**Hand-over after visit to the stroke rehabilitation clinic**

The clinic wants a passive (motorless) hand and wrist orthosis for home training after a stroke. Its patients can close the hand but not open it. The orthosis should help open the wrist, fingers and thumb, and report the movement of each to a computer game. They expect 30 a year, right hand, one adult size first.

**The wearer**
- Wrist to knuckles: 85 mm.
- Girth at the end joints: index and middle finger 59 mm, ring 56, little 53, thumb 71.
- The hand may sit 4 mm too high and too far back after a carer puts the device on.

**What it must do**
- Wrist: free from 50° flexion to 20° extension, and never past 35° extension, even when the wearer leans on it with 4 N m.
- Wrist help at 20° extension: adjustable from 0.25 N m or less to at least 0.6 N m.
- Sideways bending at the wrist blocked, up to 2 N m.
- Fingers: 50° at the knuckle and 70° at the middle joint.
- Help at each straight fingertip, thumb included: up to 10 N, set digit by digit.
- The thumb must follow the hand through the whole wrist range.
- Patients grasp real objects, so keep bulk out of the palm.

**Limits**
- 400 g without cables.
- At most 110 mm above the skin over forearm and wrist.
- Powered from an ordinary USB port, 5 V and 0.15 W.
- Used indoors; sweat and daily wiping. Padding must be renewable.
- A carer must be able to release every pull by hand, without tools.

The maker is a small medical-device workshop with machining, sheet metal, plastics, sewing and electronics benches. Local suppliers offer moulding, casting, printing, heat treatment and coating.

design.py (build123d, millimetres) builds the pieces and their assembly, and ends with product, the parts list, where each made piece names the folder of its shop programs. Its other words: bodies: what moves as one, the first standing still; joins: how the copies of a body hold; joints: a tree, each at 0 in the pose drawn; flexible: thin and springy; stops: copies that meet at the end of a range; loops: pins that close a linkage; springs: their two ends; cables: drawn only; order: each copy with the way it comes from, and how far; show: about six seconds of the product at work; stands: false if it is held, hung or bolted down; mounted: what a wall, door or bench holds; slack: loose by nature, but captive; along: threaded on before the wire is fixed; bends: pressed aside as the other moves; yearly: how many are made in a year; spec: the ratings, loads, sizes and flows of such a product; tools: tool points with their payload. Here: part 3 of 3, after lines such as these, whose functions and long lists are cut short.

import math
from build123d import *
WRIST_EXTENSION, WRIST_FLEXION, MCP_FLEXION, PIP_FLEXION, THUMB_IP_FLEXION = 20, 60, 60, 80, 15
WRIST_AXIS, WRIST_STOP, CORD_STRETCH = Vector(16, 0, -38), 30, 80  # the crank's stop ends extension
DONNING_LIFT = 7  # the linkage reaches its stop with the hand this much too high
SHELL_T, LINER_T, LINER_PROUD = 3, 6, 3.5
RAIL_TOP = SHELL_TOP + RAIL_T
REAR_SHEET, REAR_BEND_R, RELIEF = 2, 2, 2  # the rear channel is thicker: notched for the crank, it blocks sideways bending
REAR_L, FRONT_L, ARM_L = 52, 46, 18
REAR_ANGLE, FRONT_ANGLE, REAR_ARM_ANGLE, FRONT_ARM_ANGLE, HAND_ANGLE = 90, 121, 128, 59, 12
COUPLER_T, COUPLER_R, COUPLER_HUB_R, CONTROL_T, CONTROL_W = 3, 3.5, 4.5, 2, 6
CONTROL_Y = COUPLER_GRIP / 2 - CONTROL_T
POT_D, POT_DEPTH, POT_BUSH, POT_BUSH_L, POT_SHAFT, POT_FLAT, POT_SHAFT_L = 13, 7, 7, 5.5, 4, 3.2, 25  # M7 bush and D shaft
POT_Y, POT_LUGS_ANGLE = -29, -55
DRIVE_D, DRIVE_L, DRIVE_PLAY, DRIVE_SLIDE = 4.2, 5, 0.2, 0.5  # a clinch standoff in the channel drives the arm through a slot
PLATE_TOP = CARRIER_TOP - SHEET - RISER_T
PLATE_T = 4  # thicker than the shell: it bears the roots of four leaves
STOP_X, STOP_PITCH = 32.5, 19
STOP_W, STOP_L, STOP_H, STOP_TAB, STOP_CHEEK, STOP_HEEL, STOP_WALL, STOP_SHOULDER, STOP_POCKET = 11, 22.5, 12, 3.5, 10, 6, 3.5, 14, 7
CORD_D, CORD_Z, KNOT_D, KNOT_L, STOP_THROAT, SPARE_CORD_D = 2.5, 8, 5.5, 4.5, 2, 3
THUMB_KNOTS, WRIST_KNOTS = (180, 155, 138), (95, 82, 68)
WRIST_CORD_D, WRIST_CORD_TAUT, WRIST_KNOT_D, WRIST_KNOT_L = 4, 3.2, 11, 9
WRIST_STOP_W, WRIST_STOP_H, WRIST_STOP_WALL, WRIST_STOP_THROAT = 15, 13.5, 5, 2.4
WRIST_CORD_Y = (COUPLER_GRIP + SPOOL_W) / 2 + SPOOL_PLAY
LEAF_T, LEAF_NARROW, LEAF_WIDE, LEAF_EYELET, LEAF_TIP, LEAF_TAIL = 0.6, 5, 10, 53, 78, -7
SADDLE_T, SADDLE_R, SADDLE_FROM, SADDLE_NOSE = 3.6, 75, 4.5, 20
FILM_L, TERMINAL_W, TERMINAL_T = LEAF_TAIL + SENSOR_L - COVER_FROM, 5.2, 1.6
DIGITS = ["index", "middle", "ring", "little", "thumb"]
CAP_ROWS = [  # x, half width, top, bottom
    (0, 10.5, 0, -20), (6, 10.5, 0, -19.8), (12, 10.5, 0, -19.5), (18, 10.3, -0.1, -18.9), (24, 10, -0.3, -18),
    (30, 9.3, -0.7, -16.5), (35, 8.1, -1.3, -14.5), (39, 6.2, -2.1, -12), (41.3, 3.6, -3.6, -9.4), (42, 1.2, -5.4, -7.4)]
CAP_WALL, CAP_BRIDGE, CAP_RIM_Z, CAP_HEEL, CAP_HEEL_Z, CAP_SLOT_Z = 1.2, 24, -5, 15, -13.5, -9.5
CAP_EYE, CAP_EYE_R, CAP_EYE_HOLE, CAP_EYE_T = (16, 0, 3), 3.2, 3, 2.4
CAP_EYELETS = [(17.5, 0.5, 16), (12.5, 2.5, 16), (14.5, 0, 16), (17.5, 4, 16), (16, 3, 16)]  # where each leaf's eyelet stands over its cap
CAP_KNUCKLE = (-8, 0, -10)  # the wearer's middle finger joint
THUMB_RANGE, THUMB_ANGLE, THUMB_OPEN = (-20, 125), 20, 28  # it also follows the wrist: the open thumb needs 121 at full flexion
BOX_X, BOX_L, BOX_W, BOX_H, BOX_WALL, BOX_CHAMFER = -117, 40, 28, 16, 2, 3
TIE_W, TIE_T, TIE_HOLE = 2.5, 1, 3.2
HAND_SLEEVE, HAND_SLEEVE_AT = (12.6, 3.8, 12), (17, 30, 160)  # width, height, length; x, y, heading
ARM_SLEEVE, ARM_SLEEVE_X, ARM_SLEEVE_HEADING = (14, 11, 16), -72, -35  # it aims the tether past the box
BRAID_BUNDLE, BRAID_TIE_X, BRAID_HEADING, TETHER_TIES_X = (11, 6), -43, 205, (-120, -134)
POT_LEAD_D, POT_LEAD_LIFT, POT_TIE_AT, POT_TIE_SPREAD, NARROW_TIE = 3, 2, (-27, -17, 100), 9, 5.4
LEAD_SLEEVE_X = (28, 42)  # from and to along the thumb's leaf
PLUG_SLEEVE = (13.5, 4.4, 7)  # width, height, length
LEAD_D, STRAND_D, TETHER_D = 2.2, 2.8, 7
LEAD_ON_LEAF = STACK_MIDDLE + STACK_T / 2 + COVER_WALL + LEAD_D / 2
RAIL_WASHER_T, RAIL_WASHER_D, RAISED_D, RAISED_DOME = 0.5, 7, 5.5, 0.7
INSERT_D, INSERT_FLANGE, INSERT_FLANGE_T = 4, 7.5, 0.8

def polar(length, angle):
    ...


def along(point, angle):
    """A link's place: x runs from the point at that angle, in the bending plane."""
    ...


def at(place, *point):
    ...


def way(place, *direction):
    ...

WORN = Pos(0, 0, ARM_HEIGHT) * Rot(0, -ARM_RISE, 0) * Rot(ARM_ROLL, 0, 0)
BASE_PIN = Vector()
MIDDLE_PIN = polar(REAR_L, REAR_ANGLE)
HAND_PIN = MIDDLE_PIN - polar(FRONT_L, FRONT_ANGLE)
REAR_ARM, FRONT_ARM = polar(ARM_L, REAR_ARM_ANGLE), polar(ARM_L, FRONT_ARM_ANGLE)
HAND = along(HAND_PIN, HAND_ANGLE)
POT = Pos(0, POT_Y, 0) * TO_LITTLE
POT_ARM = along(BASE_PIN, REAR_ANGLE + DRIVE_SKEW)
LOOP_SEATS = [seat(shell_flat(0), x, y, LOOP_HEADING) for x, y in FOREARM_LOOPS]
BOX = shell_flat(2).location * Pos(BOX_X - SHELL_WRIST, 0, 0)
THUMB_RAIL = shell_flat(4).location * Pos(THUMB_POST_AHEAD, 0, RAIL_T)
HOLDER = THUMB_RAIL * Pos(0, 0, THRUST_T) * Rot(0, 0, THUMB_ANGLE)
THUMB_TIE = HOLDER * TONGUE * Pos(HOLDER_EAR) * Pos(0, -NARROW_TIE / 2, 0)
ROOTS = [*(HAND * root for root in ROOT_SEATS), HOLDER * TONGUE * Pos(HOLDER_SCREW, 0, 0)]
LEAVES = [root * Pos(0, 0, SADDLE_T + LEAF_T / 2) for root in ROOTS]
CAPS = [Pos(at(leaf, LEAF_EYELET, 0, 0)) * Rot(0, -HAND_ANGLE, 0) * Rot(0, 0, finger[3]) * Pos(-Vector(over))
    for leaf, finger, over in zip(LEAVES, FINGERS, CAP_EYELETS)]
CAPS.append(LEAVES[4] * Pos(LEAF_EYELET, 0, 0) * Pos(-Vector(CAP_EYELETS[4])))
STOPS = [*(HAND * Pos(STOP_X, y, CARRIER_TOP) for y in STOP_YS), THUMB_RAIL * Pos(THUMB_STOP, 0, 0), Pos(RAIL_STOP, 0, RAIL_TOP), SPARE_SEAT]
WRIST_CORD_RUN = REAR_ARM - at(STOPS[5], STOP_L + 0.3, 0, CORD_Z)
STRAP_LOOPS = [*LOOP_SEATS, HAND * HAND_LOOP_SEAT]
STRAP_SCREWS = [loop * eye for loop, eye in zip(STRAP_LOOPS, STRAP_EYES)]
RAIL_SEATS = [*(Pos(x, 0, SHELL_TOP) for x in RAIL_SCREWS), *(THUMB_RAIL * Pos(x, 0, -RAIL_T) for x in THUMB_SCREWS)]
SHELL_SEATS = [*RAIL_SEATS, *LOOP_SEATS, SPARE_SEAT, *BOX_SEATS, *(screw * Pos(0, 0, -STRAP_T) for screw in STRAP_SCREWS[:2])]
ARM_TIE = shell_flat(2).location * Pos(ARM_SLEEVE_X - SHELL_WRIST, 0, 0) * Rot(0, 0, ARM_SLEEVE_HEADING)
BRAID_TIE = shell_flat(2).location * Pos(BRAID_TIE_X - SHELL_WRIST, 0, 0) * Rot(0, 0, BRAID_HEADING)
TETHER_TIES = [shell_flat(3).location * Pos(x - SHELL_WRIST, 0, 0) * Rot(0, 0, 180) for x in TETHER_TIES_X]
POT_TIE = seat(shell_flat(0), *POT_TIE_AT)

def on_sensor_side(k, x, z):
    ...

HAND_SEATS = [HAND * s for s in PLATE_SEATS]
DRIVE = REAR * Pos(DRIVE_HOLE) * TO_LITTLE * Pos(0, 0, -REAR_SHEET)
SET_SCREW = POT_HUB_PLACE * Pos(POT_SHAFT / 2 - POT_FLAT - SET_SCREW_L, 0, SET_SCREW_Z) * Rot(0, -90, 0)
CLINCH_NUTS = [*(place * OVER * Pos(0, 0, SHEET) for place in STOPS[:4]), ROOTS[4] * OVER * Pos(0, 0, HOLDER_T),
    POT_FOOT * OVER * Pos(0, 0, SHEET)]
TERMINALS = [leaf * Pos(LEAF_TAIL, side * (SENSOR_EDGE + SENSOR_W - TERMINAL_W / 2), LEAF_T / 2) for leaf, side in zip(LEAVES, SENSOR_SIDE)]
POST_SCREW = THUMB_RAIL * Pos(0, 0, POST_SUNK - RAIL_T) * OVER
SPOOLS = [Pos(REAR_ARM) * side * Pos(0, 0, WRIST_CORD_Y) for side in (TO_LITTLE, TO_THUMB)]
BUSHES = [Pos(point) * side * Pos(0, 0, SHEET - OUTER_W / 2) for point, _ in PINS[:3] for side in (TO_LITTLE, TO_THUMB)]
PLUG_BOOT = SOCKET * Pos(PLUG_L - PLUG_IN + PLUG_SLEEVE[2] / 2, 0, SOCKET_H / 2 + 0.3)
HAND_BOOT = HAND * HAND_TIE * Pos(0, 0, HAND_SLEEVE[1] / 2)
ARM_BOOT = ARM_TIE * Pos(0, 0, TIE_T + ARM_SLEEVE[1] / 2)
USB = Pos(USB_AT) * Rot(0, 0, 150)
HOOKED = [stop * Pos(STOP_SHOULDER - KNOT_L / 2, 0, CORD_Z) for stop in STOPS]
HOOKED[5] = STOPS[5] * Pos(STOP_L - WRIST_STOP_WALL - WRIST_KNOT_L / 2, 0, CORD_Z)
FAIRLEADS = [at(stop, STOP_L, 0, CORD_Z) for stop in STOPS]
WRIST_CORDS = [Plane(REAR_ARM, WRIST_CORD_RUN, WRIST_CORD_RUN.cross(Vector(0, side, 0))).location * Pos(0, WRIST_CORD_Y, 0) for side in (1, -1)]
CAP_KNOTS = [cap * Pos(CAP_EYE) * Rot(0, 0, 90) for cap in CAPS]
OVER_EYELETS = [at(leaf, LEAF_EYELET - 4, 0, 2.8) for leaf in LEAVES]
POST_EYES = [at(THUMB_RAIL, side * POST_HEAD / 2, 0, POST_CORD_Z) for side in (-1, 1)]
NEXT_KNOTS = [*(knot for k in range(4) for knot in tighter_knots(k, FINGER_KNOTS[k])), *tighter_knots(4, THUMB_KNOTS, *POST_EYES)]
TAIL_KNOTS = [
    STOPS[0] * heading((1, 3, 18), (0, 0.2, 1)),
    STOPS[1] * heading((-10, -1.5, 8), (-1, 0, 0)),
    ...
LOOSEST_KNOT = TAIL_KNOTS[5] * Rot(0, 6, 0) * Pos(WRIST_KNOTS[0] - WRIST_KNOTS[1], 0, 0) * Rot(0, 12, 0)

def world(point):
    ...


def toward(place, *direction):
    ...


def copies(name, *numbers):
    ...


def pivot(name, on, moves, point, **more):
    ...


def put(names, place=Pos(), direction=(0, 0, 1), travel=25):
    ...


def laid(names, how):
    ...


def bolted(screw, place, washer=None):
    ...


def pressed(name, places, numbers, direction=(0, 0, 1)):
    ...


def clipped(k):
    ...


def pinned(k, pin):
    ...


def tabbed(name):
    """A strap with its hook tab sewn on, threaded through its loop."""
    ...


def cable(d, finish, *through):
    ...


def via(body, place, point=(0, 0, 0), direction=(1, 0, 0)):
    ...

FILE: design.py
def braid(finish, strands, *through):
    """A flat braided sleeve; each point has its direction and the way the sleeve is wide."""
    lanes = [(k - (strands - 1) / 2) * STRAND_D * 0.9 for k in range(strands)]  # strands side by side

    def wide(across, direction):
        direction = Vector(direction).normalized()
        return (Vector(across) - direction * direction.dot(Vector(across))).normalized()

    return [cable(STRAND_D, finish, *((body, Vector(point) + wide(across, direction) * lane, direction)
        for body, point, direction, across in through)) for lane in lanes]


COVERS = copies("Leaf cover", 1, 2, 3, 4, 5)
CAP_NAMES = [*copies("Finger cap", 1, 2), "Ring cap-1", "Little cap-1", "Thumb cap-1"]
CAP_STRAPS = [*copies("Finger strap", 1, 2), "Ring strap-1", "Little strap-1", "Thumb strap-1"]
CORD_BODIES = ["hand"] * 4 + ["forearm"] * 3
BLACK_CORD, WHITE_CORD, RED_CORD, BLACK_LEAD, GREY_BRAID = "#161616 fabric", "white fabric", "#e0242f fabric", "black rubber", "#9a9a96 fabric"


def cord_tail(k):
    """From the free end to the stop's fairlead."""
    body, stop = CORD_BODIES[k], STOPS[k]
    rise = [via(body, stop, (2, 0, CORD_Z + 1.5), (1, 0, -0.3))] if k in (1, 2, 3) else []
    return [via(body, TAIL_KNOTS[k], (5, 0, 0), (-1, 0, 0)), via(body, TAIL_KNOTS[k], (-2, 0, 0), (-1, 0, 0)), *rise,
        via(body, HOOKED[k], (-2, 0, 0)), via(body, stop, (STOP_L, 0, CORD_Z))]


def digit_cord(k, start, *guides):
    """From its last guide along the leaf, down through the eyelet, round the cap's eye and through it to the stopper knot."""
    leaf, cord = f"{DIGITS[k]} leaf", f"{DIGITS[k]} cord"
    return cable(CORD_D, BLACK_CORD, *guides, (leaf, OVER_EYELETS[k], OVER_EYELETS[k] - start), via(leaf, LEAVES[k], (LEAF_EYELET, 0, 0), (0, 0, -1)),
        via(cord, CAP_KNOTS[k], (-CORD_D, 0, CAP_EYE_R + 0.5), (-1, 0, -1.5)), via(cord, CAP_KNOTS[k], (-CAP_EYE_T, 0, 0)),
        via(f"{DIGITS[k]} cap", CAP_KNOTS[k], (CAP_EYE_T + KNOT_L, 0, 0)))


def finger_cord(k):
    run = OVER_EYELETS[k] - FAIRLEADS[k]
    return digit_cord(k, FAIRLEADS[k], *cord_tail(k), ("hand", NEXT_KNOTS[k].position, run), ("hand", FAIRLEADS[k] + run * 0.5, run))


def finger_lead(k):
    lane = 22.5 - k * LEAD_D * 1.1
    bends = [[], [], [((46, 8), (-0.6, 0.8))], [((46, -24), (-0.3, 0.95)), ((42, 0), (-0.2, 1))]][k]
    under = [via("hand", HAND, (*point, PLATE_TOP + 2), (*direction, 0)) for point, direction in [*bends, ((STOP_X, lane), (-1, 0.15))]]
    start = via("hand", TERMINALS[k], (0, 0, TERMINAL_T / 2), (-1, 0, 0))
    return cable(LEAD_D, BLACK_LEAD, start, *under,
        *(via("hand", HAND_BOOT, (end * HAND_SLEEVE[2] / 2, (k - 1.5) * LEAD_D * 1.1, 0)) for end in (-1, 1)))


def boot_point(x, y, z, direction=-1):
    return "forearm", at(ARM_BOOT, x * ARM_SLEEVE[2] / 2, y, z), way(ARM_BOOT, direction, 0, 0), way(ARM_BOOT, 0, 1, 0)


def through_braid_tie(layer):
    return "forearm", at(BRAID_TIE, 0, 0, TIE_T + BRAID_BUNDLE[1] / 2 + layer * STRAND_D / 2), way(BRAID_TIE, 1, 0, 0), way(BRAID_TIE, 0, -1, 0)


def wrist_tail(side):
    """One strand, from its free end through all three knots."""
    y = side * WRIST_CORD_TAUT / 2
    return cable(WRIST_CORD_D, BLACK_CORD, via("forearm", LOOSEST_KNOT, (14, 1.5 * y, -2), (-1, 0, 0.3)),
        *(via("forearm", knot, (0, y, 0), (-1, 0, 0)) for knot in (LOOSEST_KNOT, TAIL_KNOTS[5])),
        via("forearm", HOOKED[5], (-8, -y, 4), (0.3, -0.3, -1)), *(via("forearm", HOOKED[5], (x, -y, 0)) for x in (0, WRIST_KNOT_L / 2)))


Y = (0, 1, 0)
POST_EYE = [("forearm", point, way(THUMB_RAIL, 1, 0, 0)) for point in POST_EYES]
THUMB_SLEEVE = [("forearm", (63, 60, 2), (-0.55, -0.1, 0.8), Y), ("forearm", (18, 56, 46), (-0.72, -0.03, 0.69), Y)]

# Supply: 5 V from the USB tether, 30 mA, through a resettable fuse of 100 mA; a regulator on the board gives the one rail, 3.3 V.
# Five bend sensors: 3.3 V to an analogue input each, 15 k to ground; by the finger and thumb leads, the braids and the 12-way plug.
# Potentiometer: across 3.3 V, wiper to the sixth analogue input, by its own lead. The inertial chip is on the board, on I2C.
# It reads the rear channel, which turns 1.0 degree for each of the wrist's in flexion and 1.4 at 20 degrees of extension;
# the computer straightens that curve each time the orthosis is put on. A hand plate that shifts 1 mm in use reads as up to 2 degrees.
# There is no motor, brake or stop button: unhooking a knot releases its cord.
CABLES = [
    *(finger_cord(k) for k in range(4)),
    cable(CORD_D, BLACK_CORD, *cord_tail(4), *(via("forearm", knot, (x, 0, 0)) for knot in NEXT_KNOTS[4:] for x in (-2, 2)), *POST_EYE),
    digit_cord(4, POST_EYES[1], POST_EYE[1], via("thumb holder", LEAVES[4], (0, 0, 6), (1, 0, 0))),
    *(wrist_tail(side) for side in (-1, 1)),
    # The carer's loop, of polyester: tied into the loosest knot, nearest the free end, it takes the whole hand
    cable(WRIST_CORD_D, RED_CORD, via("forearm", LOOSEST_KNOT, (-1.5, 0, 0), (-0.4, 1, 0)), ("forearm", (-172, -12, -6), (-1, 0, -0.1)),
        ("forearm", (-212, 17, -8), (0, 1, 0)), ("forearm", (-172, 46, -8), (1, 0, 0.1)), via("forearm", LOOSEST_KNOT, (1.5, 0, 0), (-0.4, -1, 0))),
    *(cable(WRIST_CORD_TAUT, BLACK_CORD, *(via("forearm", STOPS[5], (x, side * WRIST_CORD_TAUT / 2, CORD_Z))
        for x in (STOP_L - WRIST_STOP_WALL - 1, STOP_L + 1))) for side in (-1, 1)),
    cable(SPARE_CORD_D, WHITE_CORD, via("forearm", HOOKED[6], (-3, 0, 0)), via("forearm", STOPS[6], (STOP_L, 0, CORD_Z)),
        via("forearm", TAIL_KNOTS[6], (-2, 0, 0)), via("forearm", TAIL_KNOTS[6], (16, 0, 0))),
    *(finger_lead(k) for k in range(4)),
    *braid(GREY_BRAID, 4, (*via("hand", HAND_BOOT, (HAND_SLEEVE[2] / 2, 0, 0)), way(HAND_BOOT, 0, -1, 0)),
        ("hand", (22, 36, 8), (-0.7, 0.05, 0.7), Y), ("rear channel", (3, 35, 29), (-0.7, 0, 0.7), Y),
        ("forearm", (-23, 34, 46), (-1, 0, 0), Y), ("forearm", (-35, 32, 29), (0.2, -0.1, -1), Y), ("forearm", (-25, 25, 7), (0, -0.3, -1), Y),
        through_braid_tie(-1), boot_point(1, 0, -2)),
    cable(LEAD_D, BLACK_LEAD, via("thumb holder", TERMINALS[4], (1, 0, TERMINAL_T + LEAD_D / 2), (1, -0.6, 0)),
        via("thumb holder", THUMB_TIE, (0, 0, LEAD_D / 2)), via("thumb holder", LEAVES[4], (18, -12, 1.5), (1, 0.55, 0.4)),
        *(via("thumb leaf", on_sensor_side(4, x, LEAD_ON_LEAF)) for x in LEAD_SLEEVE_X), via("thumb leaf", LEAVES[4], (49, -15, 1), (0.1, -1, -0.5)),
        ("thumb holder", (74, 66, -24), (0, -0.2, 1)), THUMB_SLEEVE[0][:3]),
    *braid(BLACK_LEAD, 3, *THUMB_SLEEVE),
    *braid(GREY_BRAID, 4, THUMB_SLEEVE[1], ("forearm", (-6, 55, 62), (-1, 0, 0.1), Y), ("forearm", (-22, 53, 42), (0, -0.2, -1), Y),
        ("forearm", (-22, 40, 12), (-0.2, -0.5, -0.8), Y), through_braid_tie(1), boot_point(1, 0, 2)),
    cable(POT_LEAD_D, BLACK_LEAD, via("forearm", POT * Rot(0, 0, POT_LUGS_ANGLE), (11, 0, -POT_DEPTH / 2)),
        ("forearm", (6.5, -26, -15.5), (-0.55, -0.1, -0.85)), ("forearm", (-1, -27, -17.5), (-1, -0.1, 0.45)),
        ("forearm", (-17, -27, -7.5), (-1, 0.15, 0.15)), via("forearm", POT_TIE, (0, 0, POT_LEAD_LIFT + POT_LEAD_D / 2)),
        ("forearm", (-28.5, -4, RAIL_TOP + 2), (0, 1, 0)), ("forearm", (-40, 11.5, -8), (-1, 0.1, -0.2)), boot_point(1, -5, 0)[:3]),
    *(cable(3.4, GREY_BRAID, boot_point(-1, y / 2 - 3, 2.5)[:3],
        *(via("forearm", PLUG_BOOT, (end * PLUG_SLEEVE[2] / 2, y, 0), (-1, 0, 0)) for end in (1, -1))) for y in (-4, 0, 4)),
    cable(TETHER_D, BLACK_LEAD, boot_point(-1, 3, -1.5)[:3], via("forearm", BOX, (BOX_L / 2, BOX_W / 2 + 5.5, 3), (-1, 0.45, -0.25)),
        *(via("forearm", tie, (0, 0, TIE_T + TETHER_D / 2)) for tie in TETHER_TIES),
        ("forearm", (-165, 50, -36), (-1, 0.3, -0.3)), via("forearm", WORN.inverse() * USB, (0, 0, 4))),
]

SHELL_INSERTS = range(1, len(SHELL_SEATS) + 1)
PLATE_INSERTS = range(1, len(HAND_SEATS) + 1)
INSIDE = (0, 0, -1)
STOP_NAMES = [*copies("Cord stop", 1, 2, 3, 4, 5), "Wrist stop-1", "Cord stop-6"]
ORDER = [
    {"put": ["Forearm shell-1"]}, *pressed("Insert", SHELL_SEATS, SHELL_INSERTS, INSIDE),
    {"group": "thumb hinge", "steps": [
        {"put": ["Thumb rail-1"]}, put("Stop pin-1", THUMB_RAIL), put("Thrust washer-1", THUMB_RAIL),
        {"group": "holder", "steps": [{"put": ["Thumb holder-1"]}, *pressed("Clinch nut", CLINCH_NUTS, [5]), put("Thumb hub-1", HOLDER, travel=5)]},
        put("@holder", THUMB_RAIL), put("Thrust washer-2", THUMB_RAIL),
        {"group": "post", "steps": [{"put": ["Thumb post-1"]}, put("Post eyelet-1", THUMB_RAIL, (-1, 0, 0), 13)]},
        put("@post", THUMB_RAIL), *bolted("Post screw-1", POST_SCREW)]},
    put("Rail-1"), put("@thumb hinge", THUMB_RAIL),

    *(step for k in range(4) for step in bolted(f"Rail screw-{k + 1}", RAIL_SEATS[k], f"Rail washer-{k + 1}")),
    *(step for k in range(2) for step in (put(f"Forearm loop-{k + 1}", LOOP_SEATS[k]), *bolted(f"Loop screw-{k + 1}", LOOP_SEATS[k]))),
    *(step for k, screw in enumerate((*copies("Countersunk screw", 5, 6), "Spare stop screw-1"), 4)
        for step in (put(STOP_NAMES[k], STOPS[k]), *bolted(screw, STOPS[k]))),
    {"group": "base", "steps": [{"put": ["Base-1"]}, *pressed("Clinch nut", CLINCH_NUTS, [6])]}, put("@base"), put(copies("Base screw", 1, 2)),
    *({"group": f"{digit} unit", "steps": [
        {"put": [f"Leaf-{k + 1}"]}, put(f"Sensor tape-{k + 1}", LEAVES[k]), put([f"Bend sensor-{k + 1}", f"Sensor terminal-{k + 1}"], LEAVES[k]),
        *(put(tube, LEAVES[k], (1, 0, 0), 85) for tube in [COVERS[k]] + ["Lead sleeve-1"] * (digit == "thumb")),
        put(f"Eyelet-{k + 1}", LEAVES[k], travel=8)]} for k, digit in enumerate(DIGITS)),
    put("Leaf saddle-5", ROOTS[4], travel=4), put("@thumb unit", ROOTS[4], travel=4), *bolted("Thumb leaf screw-1", ROOTS[4], "Washer-5"),
    laid("Thumb tie-1", "tied"),
    {"group": "carrier", "steps": [
        {"put": ["Carrier-1"]}, *pressed("Clinch nut", CLINCH_NUTS, (1, 2, 3, 4)), put(STOP_NAMES[:4], HAND),
        put(copies("Countersunk screw", 1, 2, 3, 4), HAND)]},
    {"group": "clevis", "steps": [{"put": ["Clevis-1"]}, *pressed("Bush", BUSHES, (5, 6))]},
    {"group": "hand", "steps": [
        {"put": ["Hand plate-1"]}, *pressed("Plate insert", HAND_SEATS, PLATE_INSERTS, INSIDE),
        put("Hand loop-1", STRAP_LOOPS[2]), *bolted("Loop screw-3", STRAP_LOOPS[2]),
        *tabbed("Hand"), *bolted("Strap screw-3", STRAP_SCREWS[2], "Washer-8"),
        *(step for k in range(4) for step in (put(f"Leaf saddle-{k + 1}", ROOTS[k]), put(f"@{DIGITS[k]} unit", ROOTS[k]),
            *bolted(f"Leaf screw-{k + 1}", ROOTS[k], f"Washer-{k + 1}"))),
        put("Hand sleeve-1", HAND), laid("Hand tie-1", "tied"), put("Riser-1", HAND), put(copies("Countersunk screw", 9, 10, 11), HAND),
        put("@carrier", HAND), put("@clevis", HAND), put(copies("Clevis screw", 1, 2), HAND),
        {"put": ["Hand liner-1"], "path": [list(way(WORN * HAND, 0, 0, -1) * 3), list(way(WORN * HAND, 1, 0, 0) * 100)]}]},
    *({"group": name.lower(), "steps": [{"put": [f"{name}-1"]}, put(f"Hub-{k + 1}", direction=Y, travel=12), put(pins, direction=Y, travel=14)]}
        for k, (name, pins) in enumerate((("Crank", "Crank pin-1"), ("Coupler", copies("Coupler pin", 1, 2))))),
    {"group": "rear channel", "steps": [
        {"put": ["Rear channel-1"]}, put("Drive standoff-1", DRIVE, INSIDE, 6), *pressed("Bush", BUSHES, (1, 2, 3, 4))]},
    put("@crank"), put("@rear channel", direction=(1, 0, 0)), *pinned(0, "Long pin-1"),
    {"group": "potentiometer", "steps": [{"put": ["Pot bracket-1"]},
        put(["Potentiometer-1", "Potentiometer shaft-1"], direction=Y, travel=26), put("Potentiometer nut-1", POT)]},
    put("@potentiometer", POT), put("Pot screw-1", POT), put("Bracket pin-1", POT, travel=6),
    {"group": "pot arm", "steps": [{"put": ["Pot arm-1"]}, put("Pot hub-1", direction=Y, travel=5)]},
    put("@pot arm", POT), *bolted("Drive screw-1", POT), put("Set screw-1", SET_SCREW, travel=6),
    put("Front channel-1", direction=(1, 0, 0)), put("@coupler", along(MIDDLE_PIN, FRONT_ANGLE), (1, 0, 0)), *pinned(1, "Long pin-2"),
    put("@hand", HAND, (1, 0, 0), 40), *pinned(2, "Long pin-3"),
    put("Rear control link-1", direction=Y), *(put(f"Spool-{k + 1}", SPOOLS[k], travel=7) for k in range(2)), *clipped(4), *clipped(5),
    {"put": ["Front control link-1"], "path": [list(way(WORN, *Y) * 5), list(way(WORN, 0, 0, 1) * 25)]}, *pinned(3, "Long pin-4"), *clipped(6),
    {"group": "box", "steps": [
        {"put": ["Box base-1"]}, put("Sensor board-1", BOX), put("Harness socket-1", BOX),
        put("Box lid-1", BOX), put(copies("Box screw", 1, 2), BOX, (0, 0, -1), 15)]},
    put("@box", BOX), put(copies("Countersunk screw", 7, 8), BOX), *(put(name, BOX, (1, 0, 0), 8) for name in ("Harness plug-1", "Plug sleeve-1")),
    put("Forearm sleeve-1", ARM_TIE), laid(["Forearm tie-1", "Lead tie-1", "Braid tie-1", *copies("Tether tie", 1, 2)], "tied"),
    *(step for k, name in enumerate(("Wrist", "Elbow")) for step in (*tabbed(name), *bolted(f"Strap screw-{k + 1}", STRAP_SCREWS[k], f"Washer-{k + 6}"))),
    put("Forearm liner-1", direction=(-1, 0, -0.1), travel=160),
    *(step for k in range(5) for step in (put(CAP_NAMES[k], CAPS[k], (1, 0, 0), 50), laid(CAP_STRAPS[k], "threaded"),
        laid(f"Cap knot-{k + 1}", "tied"))),
    *(laid(name, "tied") for name in copies("Wrist cord", 1, 2)),
    laid([*copies("Knot", *range(1, 17)), *copies("Wrist knot", 1, 2, 3), *copies("White knot", 1, 2, 3)], "tied"),
    {"put": ["USB plug-1"], "from": [0, 0, 1], "travel": 10},
]


def wrist_pose(flexion, lift=0):
    pin = WRIST_AXIS + (HAND_PIN - WRIST_AXIS).rotate(Axis.Y, flexion) + Vector(0, 0, lift)
    rear = math.degrees(math.atan2(pin.Z, pin.X) + math.acos((REAR_L**2 + pin.length**2 - FRONT_L**2) / (2 * REAR_L * pin.length)))
    link = polar(REAR_L, rear) - pin
    return {"wrist": flexion, "base pivot": round(REAR_ANGLE - rear),
        "middle pivot": round(FRONT_ANGLE - math.degrees(math.atan2(link.Z, link.X)) - REAR_ANGLE + rear)}


def thumb_pose(flexion, opened):
    """The thumb's hinge follows the cap, when the thumb is opened by that much and the hand turns about the wearer's wrist."""
    cap = THUMB_RAIL * Rot(0, 0, opened) * THUMB_RAIL.inverse() * LEAVES[4] * Pos(LEAF_EYELET, 0, CAP_EYE[2] - CAP_EYELETS[4][2])
    eye = at(THUMB_RAIL.inverse(), *(WRIST_AXIS + (cap.position - WRIST_AXIS).rotate(Axis.Y, flexion)))
    return {"thumb abduction": round(math.degrees(math.atan2(eye.Y, eye.X))) - THUMB_ANGLE}


def grasp(bow, knuckle, middle):
    """The leaves bow, and the cords stretch by the rest of the knuckles' turn and by that of the middle joints."""
    eye = Vector(CAP_EYE) - Vector(CAP_KNUCKLE)
    drop = round(LEAF_EYELET * math.sin(math.radians(knuckle - bow)) + eye.Z - eye.rotate(Axis.Y, middle).Z)
    moves = {"MCP": bow, "cord": drop, "PIP": knuckle - bow + middle}
    return {f"{digit} {joint}": value for digit in DIGITS[:4] for joint, value in moves.items()}


def made(folder, material, finish, **more):
    return {"folder": folder, "material": material, "finish": finish, **more}


def digit_joints(k, digit):
    """The leaf bends over the knuckle, the cord stretches through the eyelet, and the cap turns on the cord with the wearer's next joint."""
    finger, leaf, cord = digit != "thumb", f"{digit} leaf", f"{digit} cord"
    # Cover, sensor and leaf bow as one, and the cord makes up the rest of the knuckle's range.
    return [
        {"name": f"{digit} MCP", "type": "hinge", "on": "hand" if finger else "thumb holder", "moves": leaf, "range": [0, MCP_FLEXION],
         "at": world(at(LEAVES[k], SADDLE_NOSE, 0, 0)), "axis": toward(HAND if finger else LEAVES[k], 0, 1, 0), "flexes": f"Leaf-{k + 1}"},
        {"name": cord, "type": "slide", "on": leaf, "moves": cord, "range": [0, CORD_STRETCH],
         "at": world(at(LEAVES[k], LEAF_EYELET, 0, 0)), "axis": toward(CAPS[k], 0, 0, -1), "slack": True},
        {"name": f"{digit} PIP" if finger else "thumb IP", "type": "hinge", "on": cord, "moves": f"{digit} cap",
            "range": [0, PIP_FLEXION if finger else THUMB_IP_FLEXION],
         "at": world(at(CAPS[k], *CAP_EYE)), "axis": toward(CAPS[k], 0, 1, 0), "slack": True, "holds_by": "load", "after": {cord: 25}},
    ]


WRIST_RANGE = [HAND_ANGLE - WRIST_STOP, HAND_ANGLE + WRIST_FLEXION]
STOPPED, FLEXED = (wrist_pose(flexion) for flexion in WRIST_RANGE)
LIFTED = wrist_pose(WRIST_RANGE[0], DONNING_LIFT)
SHOWN_FLEXIONS = [(HAND_ANGLE + 25, 0.6), (WRIST_RANGE[1], 0.7), (HAND_ANGLE + 25, 0.6), (HAND_ANGLE - WRIST_EXTENSION, 0.8), (WRIST_RANGE[0], 0.4)]
LEAN_FORCE = 270  # in the front control link, when the wearer leans on the stop with 4 N m
THUMB_LIMITS = [limit - THUMB_ANGLE for limit in THUMB_RANGE]
RED, BLUE, BLACK, GREY, WEBBING = "#e0242f plastic", "#1f45d8 plastic", "#17181a plastic", "#8b9094 plastic", "#141414 fabric"
SHEET_ALLOY, BAR_ALLOY, LINK_ALLOY, PIN_STEEL = "aluminium 5052-H32", "aluminium 6061-T6", "aluminium 7075-T6", "stainless steel 420"
POTENTIOMETER = "rotary potentiometer 13 mm, 10k linear, D shaft 4 x 25, M7"
SHRINK_TUBE = {"bought": "heat-shrink tube 12.7 mm, 2:1, shrinks at 70 C, cut to 78", "material": "polyolefin rubber", "finish": "#3a3d40 rubber",
    "grams": 1.1, "flexible": True}
ELASTIC = {"bought": "braided elastic cord 2.5 mm, stretches 200%, 4 N at 10%, 10 N at 40% and 20 N at 170%, knotted", "material": "rubber", "finish": BLACK_CORD}
SHOCK_CORD = {**ELASTIC, "bought": "shock cord 4 mm, 44 N at twice its length, knotted"}
BEND_SENSOR = {"bought": "resistive bend sensor 55 mm, 10k, with sleeved solder tabs", "material": "polyimide film"}
TIE = {"bought": "cable tie 2.5 x 100, nylon, 80 N", "material": "pa66", "finish": BLACK, "grams": 0.2, "flexible": True}
STAINLESS = {"finish": "stainless steel"}

product = {
    "name": "Passive hand and wrist orthosis",
    "yearly": 30,
    "stands": False,
    "mounted": ["Forearm shell-1"],  # strapped to the wearer's forearm
    "pieces": {
        "Forearm shell": made("forearm_shell", "ABS", RED),
        "Forearm liner": made("forearm_liner", "foam", "white foam"),
        "Hand plate": made("hand_plate", "ABS", RED),
        "Hand liner": made("hand_liner", "foam", "white foam"),
        "Wrist strap": made("wrist_strap", "fabric", WEBBING),
        "Elbow strap": made("elbow_strap", "fabric", WEBBING),
        "Hand strap": made("hand_strap", "fabric", WEBBING),
        "Wrist tab": made("wrist_tab", "fabric", WEBBING),  # the tabs are hook tape
        "Elbow tab": made("elbow_tab", "fabric", WEBBING),
        "Hand tab": made("hand_tab", "fabric", WEBBING),
        "Finger strap": made("finger_strap", "fabric", WEBBING),
        "Ring strap": made("ring_strap", "fabric", WEBBING),
        "Little strap": made("little_strap", "fabric", WEBBING),
        "Thumb strap": made("thumb_strap", "fabric", WEBBING),
        "Forearm loop": made("forearm_loop", "PA12", "#26292e plastic"),
        "Hand loop": made("hand_loop", "PA12", "#26292e plastic"),
        "Rail": made("rail", BAR_ALLOY, "aluminium"),
        "Thumb rail": made("thumb_rail", BAR_ALLOY, "aluminium"),
        "Base": made("base", SHEET_ALLOY, "aluminium"),
        "Crank": made("crank", SHEET_ALLOY, "aluminium"),
        "Rear channel": made("rear_channel", SHEET_ALLOY, "aluminium"),
        "Front channel": made("front_channel", SHEET_ALLOY, "aluminium"),
        "Clevis": made("clevis", SHEET_ALLOY, "aluminium"),
        "Coupler": made("coupler", SHEET_ALLOY, "aluminium"),
        "Rear control link": made("rear_control_link", LINK_ALLOY, "#1c1c1c anodised aluminium"),
        "Front control link": made("front_control_link", LINK_ALLOY, "#1c1c1c anodised aluminium"),
        "Long pin": made("long_pin", PIN_STEEL, "stainless steel"),  # greased: it floats in bare aluminium
        "Crank pin": made("crank_pin", PIN_STEEL, "stainless steel"),
        "Coupler pin": made("coupler_pin", PIN_STEEL, "stainless steel"),
        "Hub": made("hub", "nickel silver", "nickel"),
        "Spool": made("spool", "acetal (POM)", BLACK),  # a thimble for the wrist cord's loop
        "Pot bracket": made("pot_bracket", SHEET_ALLOY, "aluminium"),
        "Pot arm": made("pot_arm", SHEET_ALLOY, "aluminium"),
        "Pot hub": made("pot_hub", "nickel silver", "nickel"),
        "Carrier": made("carrier", SHEET_ALLOY, "aluminium"),
        "Riser": made("riser", SHEET_ALLOY, "aluminium"),
        "Cord stop": made("cord_stop", "PA12", BLACK),
        "Wrist stop": made("wrist_stop", "PA12", BLACK),
        "Leaf saddle": made("leaf_saddle", "PA12", BLACK),
        "Leaf": made("leaf", "stainless spring steel 301", "stainless steel", flexible=True),  # extra hard, 1.4310 +C1900
        "Finger cap": made("finger_cap", "PA12", BLUE),  # index and middle finger
        "Ring cap": made("ring_cap", "PA12", BLUE),
        "Little cap": made("little_cap", "PA12", BLUE),
        "Thumb cap": made("thumb_cap", "PA12", BLUE),
        "Thumb holder": made("thumb_holder", SHEET_ALLOY, "aluminium"),
        "Thumb hub": made("thumb_hub", "phosphor bronze", "bronze"),  # greased
        "Thumb post": made("thumb_post", "stainless steel 303", "stainless steel"),
        "Box base": made("box_base", "PA12", GREY),
        "Box lid": made("box_lid", "PA12", GREY),
        "Sensor board": made("sensor_board", "FR4", "green"),
        "Potentiometer": {"bought": POTENTIOMETER, "material": "zinc steel", "finish": "zinc steel", "grams": 4,
            "threads": [{"male": True, "d": POT_BUSH, "pitch": 0.75, "from": [0, 0, 0.5], "to": [0, 0, POT_BUSH_L]}]},
        "Potentiometer shaft": {"bought": POTENTIOMETER, "material": "PA6-GF30", "finish": BLACK, "grams": 0.4},
        "Potentiometer nut": {"bought": POTENTIOMETER, "material": "nickel brass", "finish": "nickel", "grams": 0.6,
            "threads": [{"male": False, "d": POT_BUSH, "pitch": 0.75, "from": [0, 0, 0], "to": [0, 0, 2]}]},
        "Bend sensor": {**BEND_SENSOR, "finish": "#b07a2a plastic", "grams": 0.2, "flexible": True},
        "Sensor terminal": {**BEND_SENSOR, "finish": "#4a4e52 rubber", "grams": 0.1},
        "Sensor tape": {"bought": "polyimide tape 6.3 x 0.15 mm, cut to 58", "material": "polyimide film", "finish": "#c98a1e plastic", "grams": 0.08,
            "flexible": True},
        "Leaf cover": SHRINK_TUBE,
        "Eyelet": {"bought": "eyelet 4 mm, rim 7.5, brass", "material": "brass", "finish": "brass", "grams": 0.16},
        "Cap knot": ELASTIC,
        "Knot": ELASTIC,
        "Wrist cord": {**SHOCK_CORD, "bought": f"shock cord 4 mm with a crimped loop, free length {WRIST_KNOTS[-1]} from its knot, 0.65 N/mm"},
        "Wrist knot": SHOCK_CORD,
        "White knot": {**ELASTIC, "bought": "shock cord 3 mm, knotted", "finish": WHITE_CORD},
        "Hand sleeve": {"bought": "glue-lined heat-shrink tube 12 mm, 3:1", "material": "polyolefin rubber", "finish": BLACK_LEAD},
        "Forearm sleeve": {"bought": "glue-lined heat-shrink tube 19 mm, 3:1", "material": "polyolefin rubber", "finish": BLACK_LEAD},
        "Plug sleeve": {"bought": "glue-lined heat-shrink tube 12 mm, 3:1", "material": "polyolefin rubber", "finish": BLACK_LEAD},
        "Lead sleeve": {**SHRINK_TUBE, "bought": "glue-lined heat-shrink tube 12.7 mm, thin wall, shrinks at 70 C, cut to 14", "grams": 0.3},
        "Hand tie": TIE,
        "Thumb tie": TIE,
        "Forearm tie": TIE,
        "Lead tie": TIE,
        "Braid tie": TIE,
        "Tether tie": TIE,
        "Harness socket": {"bought": "board socket JST SM12B-GHS-TB, 12 ways, 1 A", "material": "PA6", "finish": "#e3cfa8 plastic", "grams": 0.4},
        "Harness plug": {"bought": "keyed plug JST GHR-12V-S, 12 ways, 1 A", "material": "PA6", "finish": "#e3cfa8 plastic", "grams": 0.5},
        "USB plug": {"bought": "USB plug, USB-A, moulded on its cable, 5 V 0.5 A", "material": "PVC", "finish": BLACK, "grams": 6},
        "Post eyelet": {"bought": "tubular eyelet 4 x 12, brass, nickel-plated", "material": "brass", "finish": "nickel"},
        "E-clip": {"bought": "DIN6799 2.3", **STAINLESS},
        "Bush": {"bought": "flanged plain bush 3 x 4.5 x 2, flange 7.5, plastic", "material": "filled pa6 with solid lubricant",
            "finish": "dark grey plastic", "grams": 0.05},
        "Thrust washer": {"bought": "plastic washer 6.2 x 11 x 0.5, nylon", "material": "PA6", "finish": "white plastic"},
        "Stop pin": {"bought": "slotted spring pin ISO 8752 2.5 x 8, heavy duty, 4.38 kN", "material": PIN_STEEL, **STAINLESS},
        "Bracket pin": {"bought": "slotted spring pin ISO 8752 2 x 4, heavy duty, 2.82 kN", "material": PIN_STEEL, **STAINLESS},
        "Box screw": {"bought": "TAPPING 2.2x9.5", **STAINLESS},
        # The screws from here on have a nylon locking patch
        "Pot screw": {"bought": "ISO7380 M3x5", **STAINLESS},
        "Drive screw": {"bought": "ISO7380 M3x5", **STAINLESS},
        "Set screw": {"bought": "ISO4026 M2x3", **STAINLESS},
        "Spare stop screw": {"bought": "raised countersunk screw ISO 7047 M3 x 6, cross recess", "material": "stainless steel 304", **STAINLESS,
            "threads": [{"male": True, "d": 3, "pitch": 0.5, "from": [0, 0, 1.5 - RAISED_D / 2], "to": [0, 0, -6]}]},
        "Rail screw": {"bought": "ISO7380 M3x8", **STAINLESS},
        "Clevis screw": {"bought": "ISO7380 M3x8", **STAINLESS},
        "Strap screw": {"bought": "ISO7380 M3x5", **STAINLESS},
        "Base screw": {"bought": "ISO7380 M3x6", **STAINLESS},
        "Leaf screw": {"bought": "ISO7045 M3x8", **STAINLESS},
        "Thumb leaf screw": {"bought": "ISO7045 M3x10", **STAINLESS},
        "Countersunk screw": {"bought": "ISO10642 M3x6", **STAINLESS},
        "Loop screw": {"bought": "ISO10642 M3x8", **STAINLESS},
        "Post screw": {"bought": "ISO10642 M3x10", **STAINLESS},
        "Rail washer": {"bought": "ISO7089 M3", **STAINLESS},
        "Washer": {"bought": "large washer ISO7093 M3, 9 x 0.8", "material": "stainless steel 304", **STAINLESS},
        "Insert": {"bought": "headed heat-set insert M3, barrel 4 x 3, flange 7.5 x 0.8, brass", "material": "brass", "finish": "brass",
            "threads": [{"male": False, "d": 3, "pitch": 0.5, "from": [0, 0, 0], "to": [0, 0, -SHELL_T - INSERT_FLANGE_T]}]},
        "Plate insert": {"bought": "headed heat-set insert M3, barrel 4 x 4, flange 7.5 x 0.8, brass", "material": "brass", "finish": "brass",
            "threads": [{"male": False, "d": 3, "pitch": 0.5, "from": [0, 0, 0], "to": [0, 0, -PLATE_T - INSERT_FLANGE_T]}]},
        "Clinch nut": {"bought": "CLINCH M3"},
        "Drive standoff": {"bought": "STANDOFF M3x5"},  # self-clinching: its head is pressed in flush
    },
    "bodies": {
        "forearm": [],
        "crank": ["Crank-1", "Hub-1", "Crank pin-1", *copies("Spool", 1, 2), *copies("E-clip", 9, 10)],
        "rear channel": ["Rear channel-1", *copies("Bush", 1, 2, 3, 4), "Long pin-2", *copies("E-clip", 3, 4), "Drive standoff-1", "Drive screw-1"],
        "pot arm": ["Pot arm-1", "Pot hub-1", "Set screw-1", "Potentiometer shaft-1"],
        "front channel": ["Front channel-1"],
        "coupler": ["Coupler-1", "Hub-2", *copies("Coupler pin", 1, 2), *copies("E-clip", 11, 12, 13, 14)],
        "rear control link": ["Rear control link-1"],
        "front control link": ["Front control link-1"],
        "hand": [
            "Hand plate-1", "Hand liner-1", "Hand loop-1", "Hand strap-1", "Riser-1", "Carrier-1", "Clevis-1", "Hand sleeve-1", "Hand tie-1",
            "Hand tab-1", "Strap screw-3", "Loop screw-3", *copies("Long pin", 3, 4), *copies("E-clip", 5, 6, 7, 8), *copies("Bush", 5, 6),
            *copies("Clevis screw", 1, 2), *copies("Countersunk screw", 1, 2, 3, 4, 9, 10, 11), *copies("Plate insert", *PLATE_INSERTS),
            *(copy for name in ("Cord stop", "Clinch nut", "Leaf screw", "Leaf", "Leaf saddle", "Sensor terminal")
                for copy in copies(name, 1, 2, 3, 4)),
            *copies("Washer", 1, 2, 3, 4, 8), *copies("Knot", 1, 2, 3, 4, 6, 7, 8, 9, 12, 13, 14, 15)],
        "thumb holder": ["Thumb holder-1", "Thumb hub-1", "Thumb leaf screw-1", "Thumb tie-1",
            *(f"{name}-5" for name in ("Leaf", "Leaf saddle", "Sensor terminal", "Washer", "Clinch nut"))],
        **{f"{digit} leaf": [COVERS[k], *(f"{name}-{k + 1}" for name in ("Sensor tape", "Bend sensor", "Eyelet"))]
            + ["Lead sleeve-1"] * (digit == "thumb") for k, digit in enumerate(DIGITS)},
        **{f"{digit} cord": [f"Cap knot-{k + 1}"] for k, digit in enumerate(DIGITS)},
        **{f"{digit} cap": [CAP_NAMES[k], CAP_STRAPS[k]] for k, digit in enumerate(DIGITS)},
    },
    "joins": [
        ["Forearm liner-1", "Forearm shell-1", "glue"], ["Hand liner-1", "Hand plate-1", "glue"],  # self-adhesive, and peeled off to renew
        ["Stop pin-1", "Thumb rail-1", "press"], ["Bracket pin-1", "Pot bracket-1", "press"], ["Bracket pin-1", "Base-1", "press"],
        ["Pot hub-1", "Pot arm-1", "press"], ["Drive standoff-1", "Rear channel-1", "press"],
        ["Thumb tie-1", "Thumb holder-1", "tie"], ["Lead sleeve-1", COVERS[4], "glue"], ["Plug sleeve-1", "Harness plug-1", "glue"],
        *([f"{name} tab-1", f"{name} strap-1", "sew"] for name in ("Wrist", "Elbow", "Hand")),
        ["Harness socket-1", "Sensor board-1", "solder"], ["Harness plug-1", "Harness socket-1", "snap"],
        *([f"Clinch nut-{n}", f"{name}-1", "press"] for n, name in enumerate(("Carrier",) * 4 + ("Thumb holder", "Base"), 1)),
        *([f"Bush-{n}", "Rear channel-1" if n < 5 else "Clevis-1", "press"] for n in range(1, 7)),
        ["Hub-1", "Crank-1", "press"], ["Hub-2", "Coupler-1", "press"], ["Thumb hub-1", "Thumb holder-1", "press"],
        ["Crank pin-1", "Crank-1", "press"], *([pin, "Coupler-1", "press"] for pin in copies("Coupler pin", 1, 2)),
        ["Post eyelet-1", "Thumb post-1", "crimp"],  # every eyelet's end is rolled over
        # The inserts are melted in
        *([f"Insert-{n}", "Forearm shell-1", "press"] for n in SHELL_INSERTS), *([f"Plate insert-{n}", "Hand plate-1", "press"] for n in PLATE_INSERTS),
        ["Hand tie-1", "Hand plate-1", "tie"], ["Hand tie-1", "Hand sleeve-1", "tie"], ["Forearm tie-1", "Forearm shell-1", "tie"],
        ["Forearm tie-1", "Forearm sleeve-1", "tie"],
        *([tie, "Forearm shell-1", "tie"] for tie in ("Lead tie-1", "Braid tie-1", *copies("Tether tie", 1, 2))),
        *(join for k in range(5) for join in (
            [f"Sensor tape-{k + 1}", f"Leaf-{k + 1}", "glue"], [f"Bend sensor-{k + 1}", f"Sensor tape-{k + 1}", "glue"],
            [COVERS[k], f"Leaf-{k + 1}", "crimp"], [COVERS[k], f"Bend sensor-{k + 1}", "glue"],  # the tube is shrunk onto both
            [f"Sensor terminal-{k + 1}", f"Leaf-{k + 1}", "glue"], [f"Eyelet-{k + 1}", f"Leaf-{k + 1}", "crimp"],
            [CAP_STRAPS[k], CAP_NAMES[k], "tie"])),  # sewn round one slot, and closed on itself by hook and loop
    ],
    "joints": [
        # The wearer's hand is the load: it moves the linkage against the cord, and ends its travel in flexion.
        pivot("wrist", "forearm", "crank", BASE_PIN, range=WRIST_RANGE, holds_by="load",
            after={"middle pivot": -50, "base pivot": 55, "thumb abduction": THUMB_LIMITS[1]}),
        pivot("base pivot", "forearm", "rear channel", BASE_PIN, range=[LIFTED["base pivot"], FLEXED["base pivot"]], holds_by="load",
            after={"hand pivot": 50, "thumb abduction": THUMB_LIMITS[1]}),
        pivot("middle pivot", "rear channel", "front channel", MIDDLE_PIN, range=[FLEXED["middle pivot"], STOPPED["middle pivot"]], holds_by="load"),
        pivot("potentiometer", "forearm", "pot arm", POT.position),
        pivot("hand pivot", "front channel", "hand", HAND_PIN),
        pivot("coupler pivot", "rear channel", "coupler", MIDDLE_PIN),
        pivot("rear control pivot", "coupler", "rear control link", MIDDLE_PIN + REAR_ARM),
        pivot("front control pivot", "coupler", "front control link", MIDDLE_PIN + FRONT_ARM),
        {"name": "thumb abduction", "type": "hinge", "on": "forearm", "moves": "thumb holder", "range": THUMB_LIMITS,
         "at": world(THUMB_RAIL.position), "axis": toward(THUMB_RAIL, 0, 0, 1), "slack": True},  # free: only the wearer's thumb places it
        *(joint for k, digit in enumerate(DIGITS) for joint in digit_joints(k, digit)),
    ],
    "loops": [
        {"between": ["rear control link", "crank"], "at": world(REAR_ARM), "axis": toward(Pos(), 0, 1, 0)},
        {"between": ["front control link", "hand"], "at": world(HAND_PIN + FRONT_ARM), "axis": toward(Pos(), 0, 1, 0)},
        {"between": ["pot arm", "rear channel"], "type": "slot", "at": world(at(DRIVE, 0, 0, (REAR_SHEET + DRIVE_L) / 2)), "axis": toward(Pos(), 0, 1, 0),
         "along": toward(POT_ARM, 1, 0, 0)},
    ],
    "stops": [{"joint": "wrist", "at": WRIST_RANGE[0], "between": ["Crank-1", "Base-1"]},
        *({"joint": "thumb abduction", "at": limit, "between": ["Thumb holder-1", "Stop pin-1"]} for limit in THUMB_LIMITS)],
    "springs": [{"copy": f"Wrist cord-{k + 1}", "from": ["forearm", world(at(place, -WRIST_CORD_RUN.length, WRIST_CORD_TAUT / 2 - WRIST_CORD_Y, 0))],
        "to": ["crank", world(place.position)]} for k, place in enumerate(WRIST_CORDS)],
    "bends": [[CAP_STRAPS[k + 1], other] for k in range(3) for other in (CAP_NAMES[k], CAP_STRAPS[k], f"Cap knot-{k + 1}")],
    "cables": CABLES,
    "order": ORDER,
    "show": [
        {"move": {**grasp(22, 40, 60), "thumb abduction": 20, "thumb MCP": 22, "thumb cord": 6, "thumb IP": 12}, "seconds": 1.3},
        {"move": {**grasp(0, 0, 0), "thumb abduction": THUMB_OPEN, "thumb MCP": 0, "thumb cord": 0, "thumb IP": 0}, "seconds": 1.1},
        *({"move": {**wrist_pose(flexion), **thumb_pose(flexion, THUMB_OPEN)}, "seconds": seconds} for flexion, seconds in SHOWN_FLEXIONS),
        {"move": {**wrist_pose(0), "thumb abduction": 0}, "seconds": 0.6},
    ],
    # It carries no payload: a cord pulls at each straight fingertip with up to 10 N
    "tools": [{"on": name, "at": world(at(cap, CAP_ROWS[-1][0], 0, CAP_RIM_Z)), "payload_kg": 1} for name, cap in zip(CAP_NAMES, CAPS)],
    "spec": {"grams": 400, "volts": 5, "watts": 0.15, "loads": [  # mass without cables
        {"on": "Cord stop-2", "newtons": 25, "way": toward(STOPS[1], 1, 0, 0), "at": world(HOOKED[1].position)},
        {"on": "Leaf-2", "newtons": 20, "way": toward(LEAVES[1], 0, 0, -1), "at": world(at(LEAVES[1], LEAF_EYELET, 0, 0))},
        {"on": "Wrist stop-1", "newtons": 90, "way": toward(STOPS[5], 1, 0, 0), "at": world(HOOKED[5].position)},
        {"on": "Long pin-4", "newtons": LEAN_FORCE, "way": toward(along(HAND_PIN, FRONT_ANGLE), -1, 0, 0),
         "at": world(HAND_PIN + FRONT_ARM + Vector(0, CONTROL_Y + CONTROL_T / 2, 0))},
        {"on": "Thumb tie-1", "newtons": 20, "way": toward(THUMB_TIE, 0, 0, 1)},
        {"on": "Forearm loop-1", "newtons": 80, "way": toward(LOOP_SEATS[0], 0, -1, -1)}]},
}
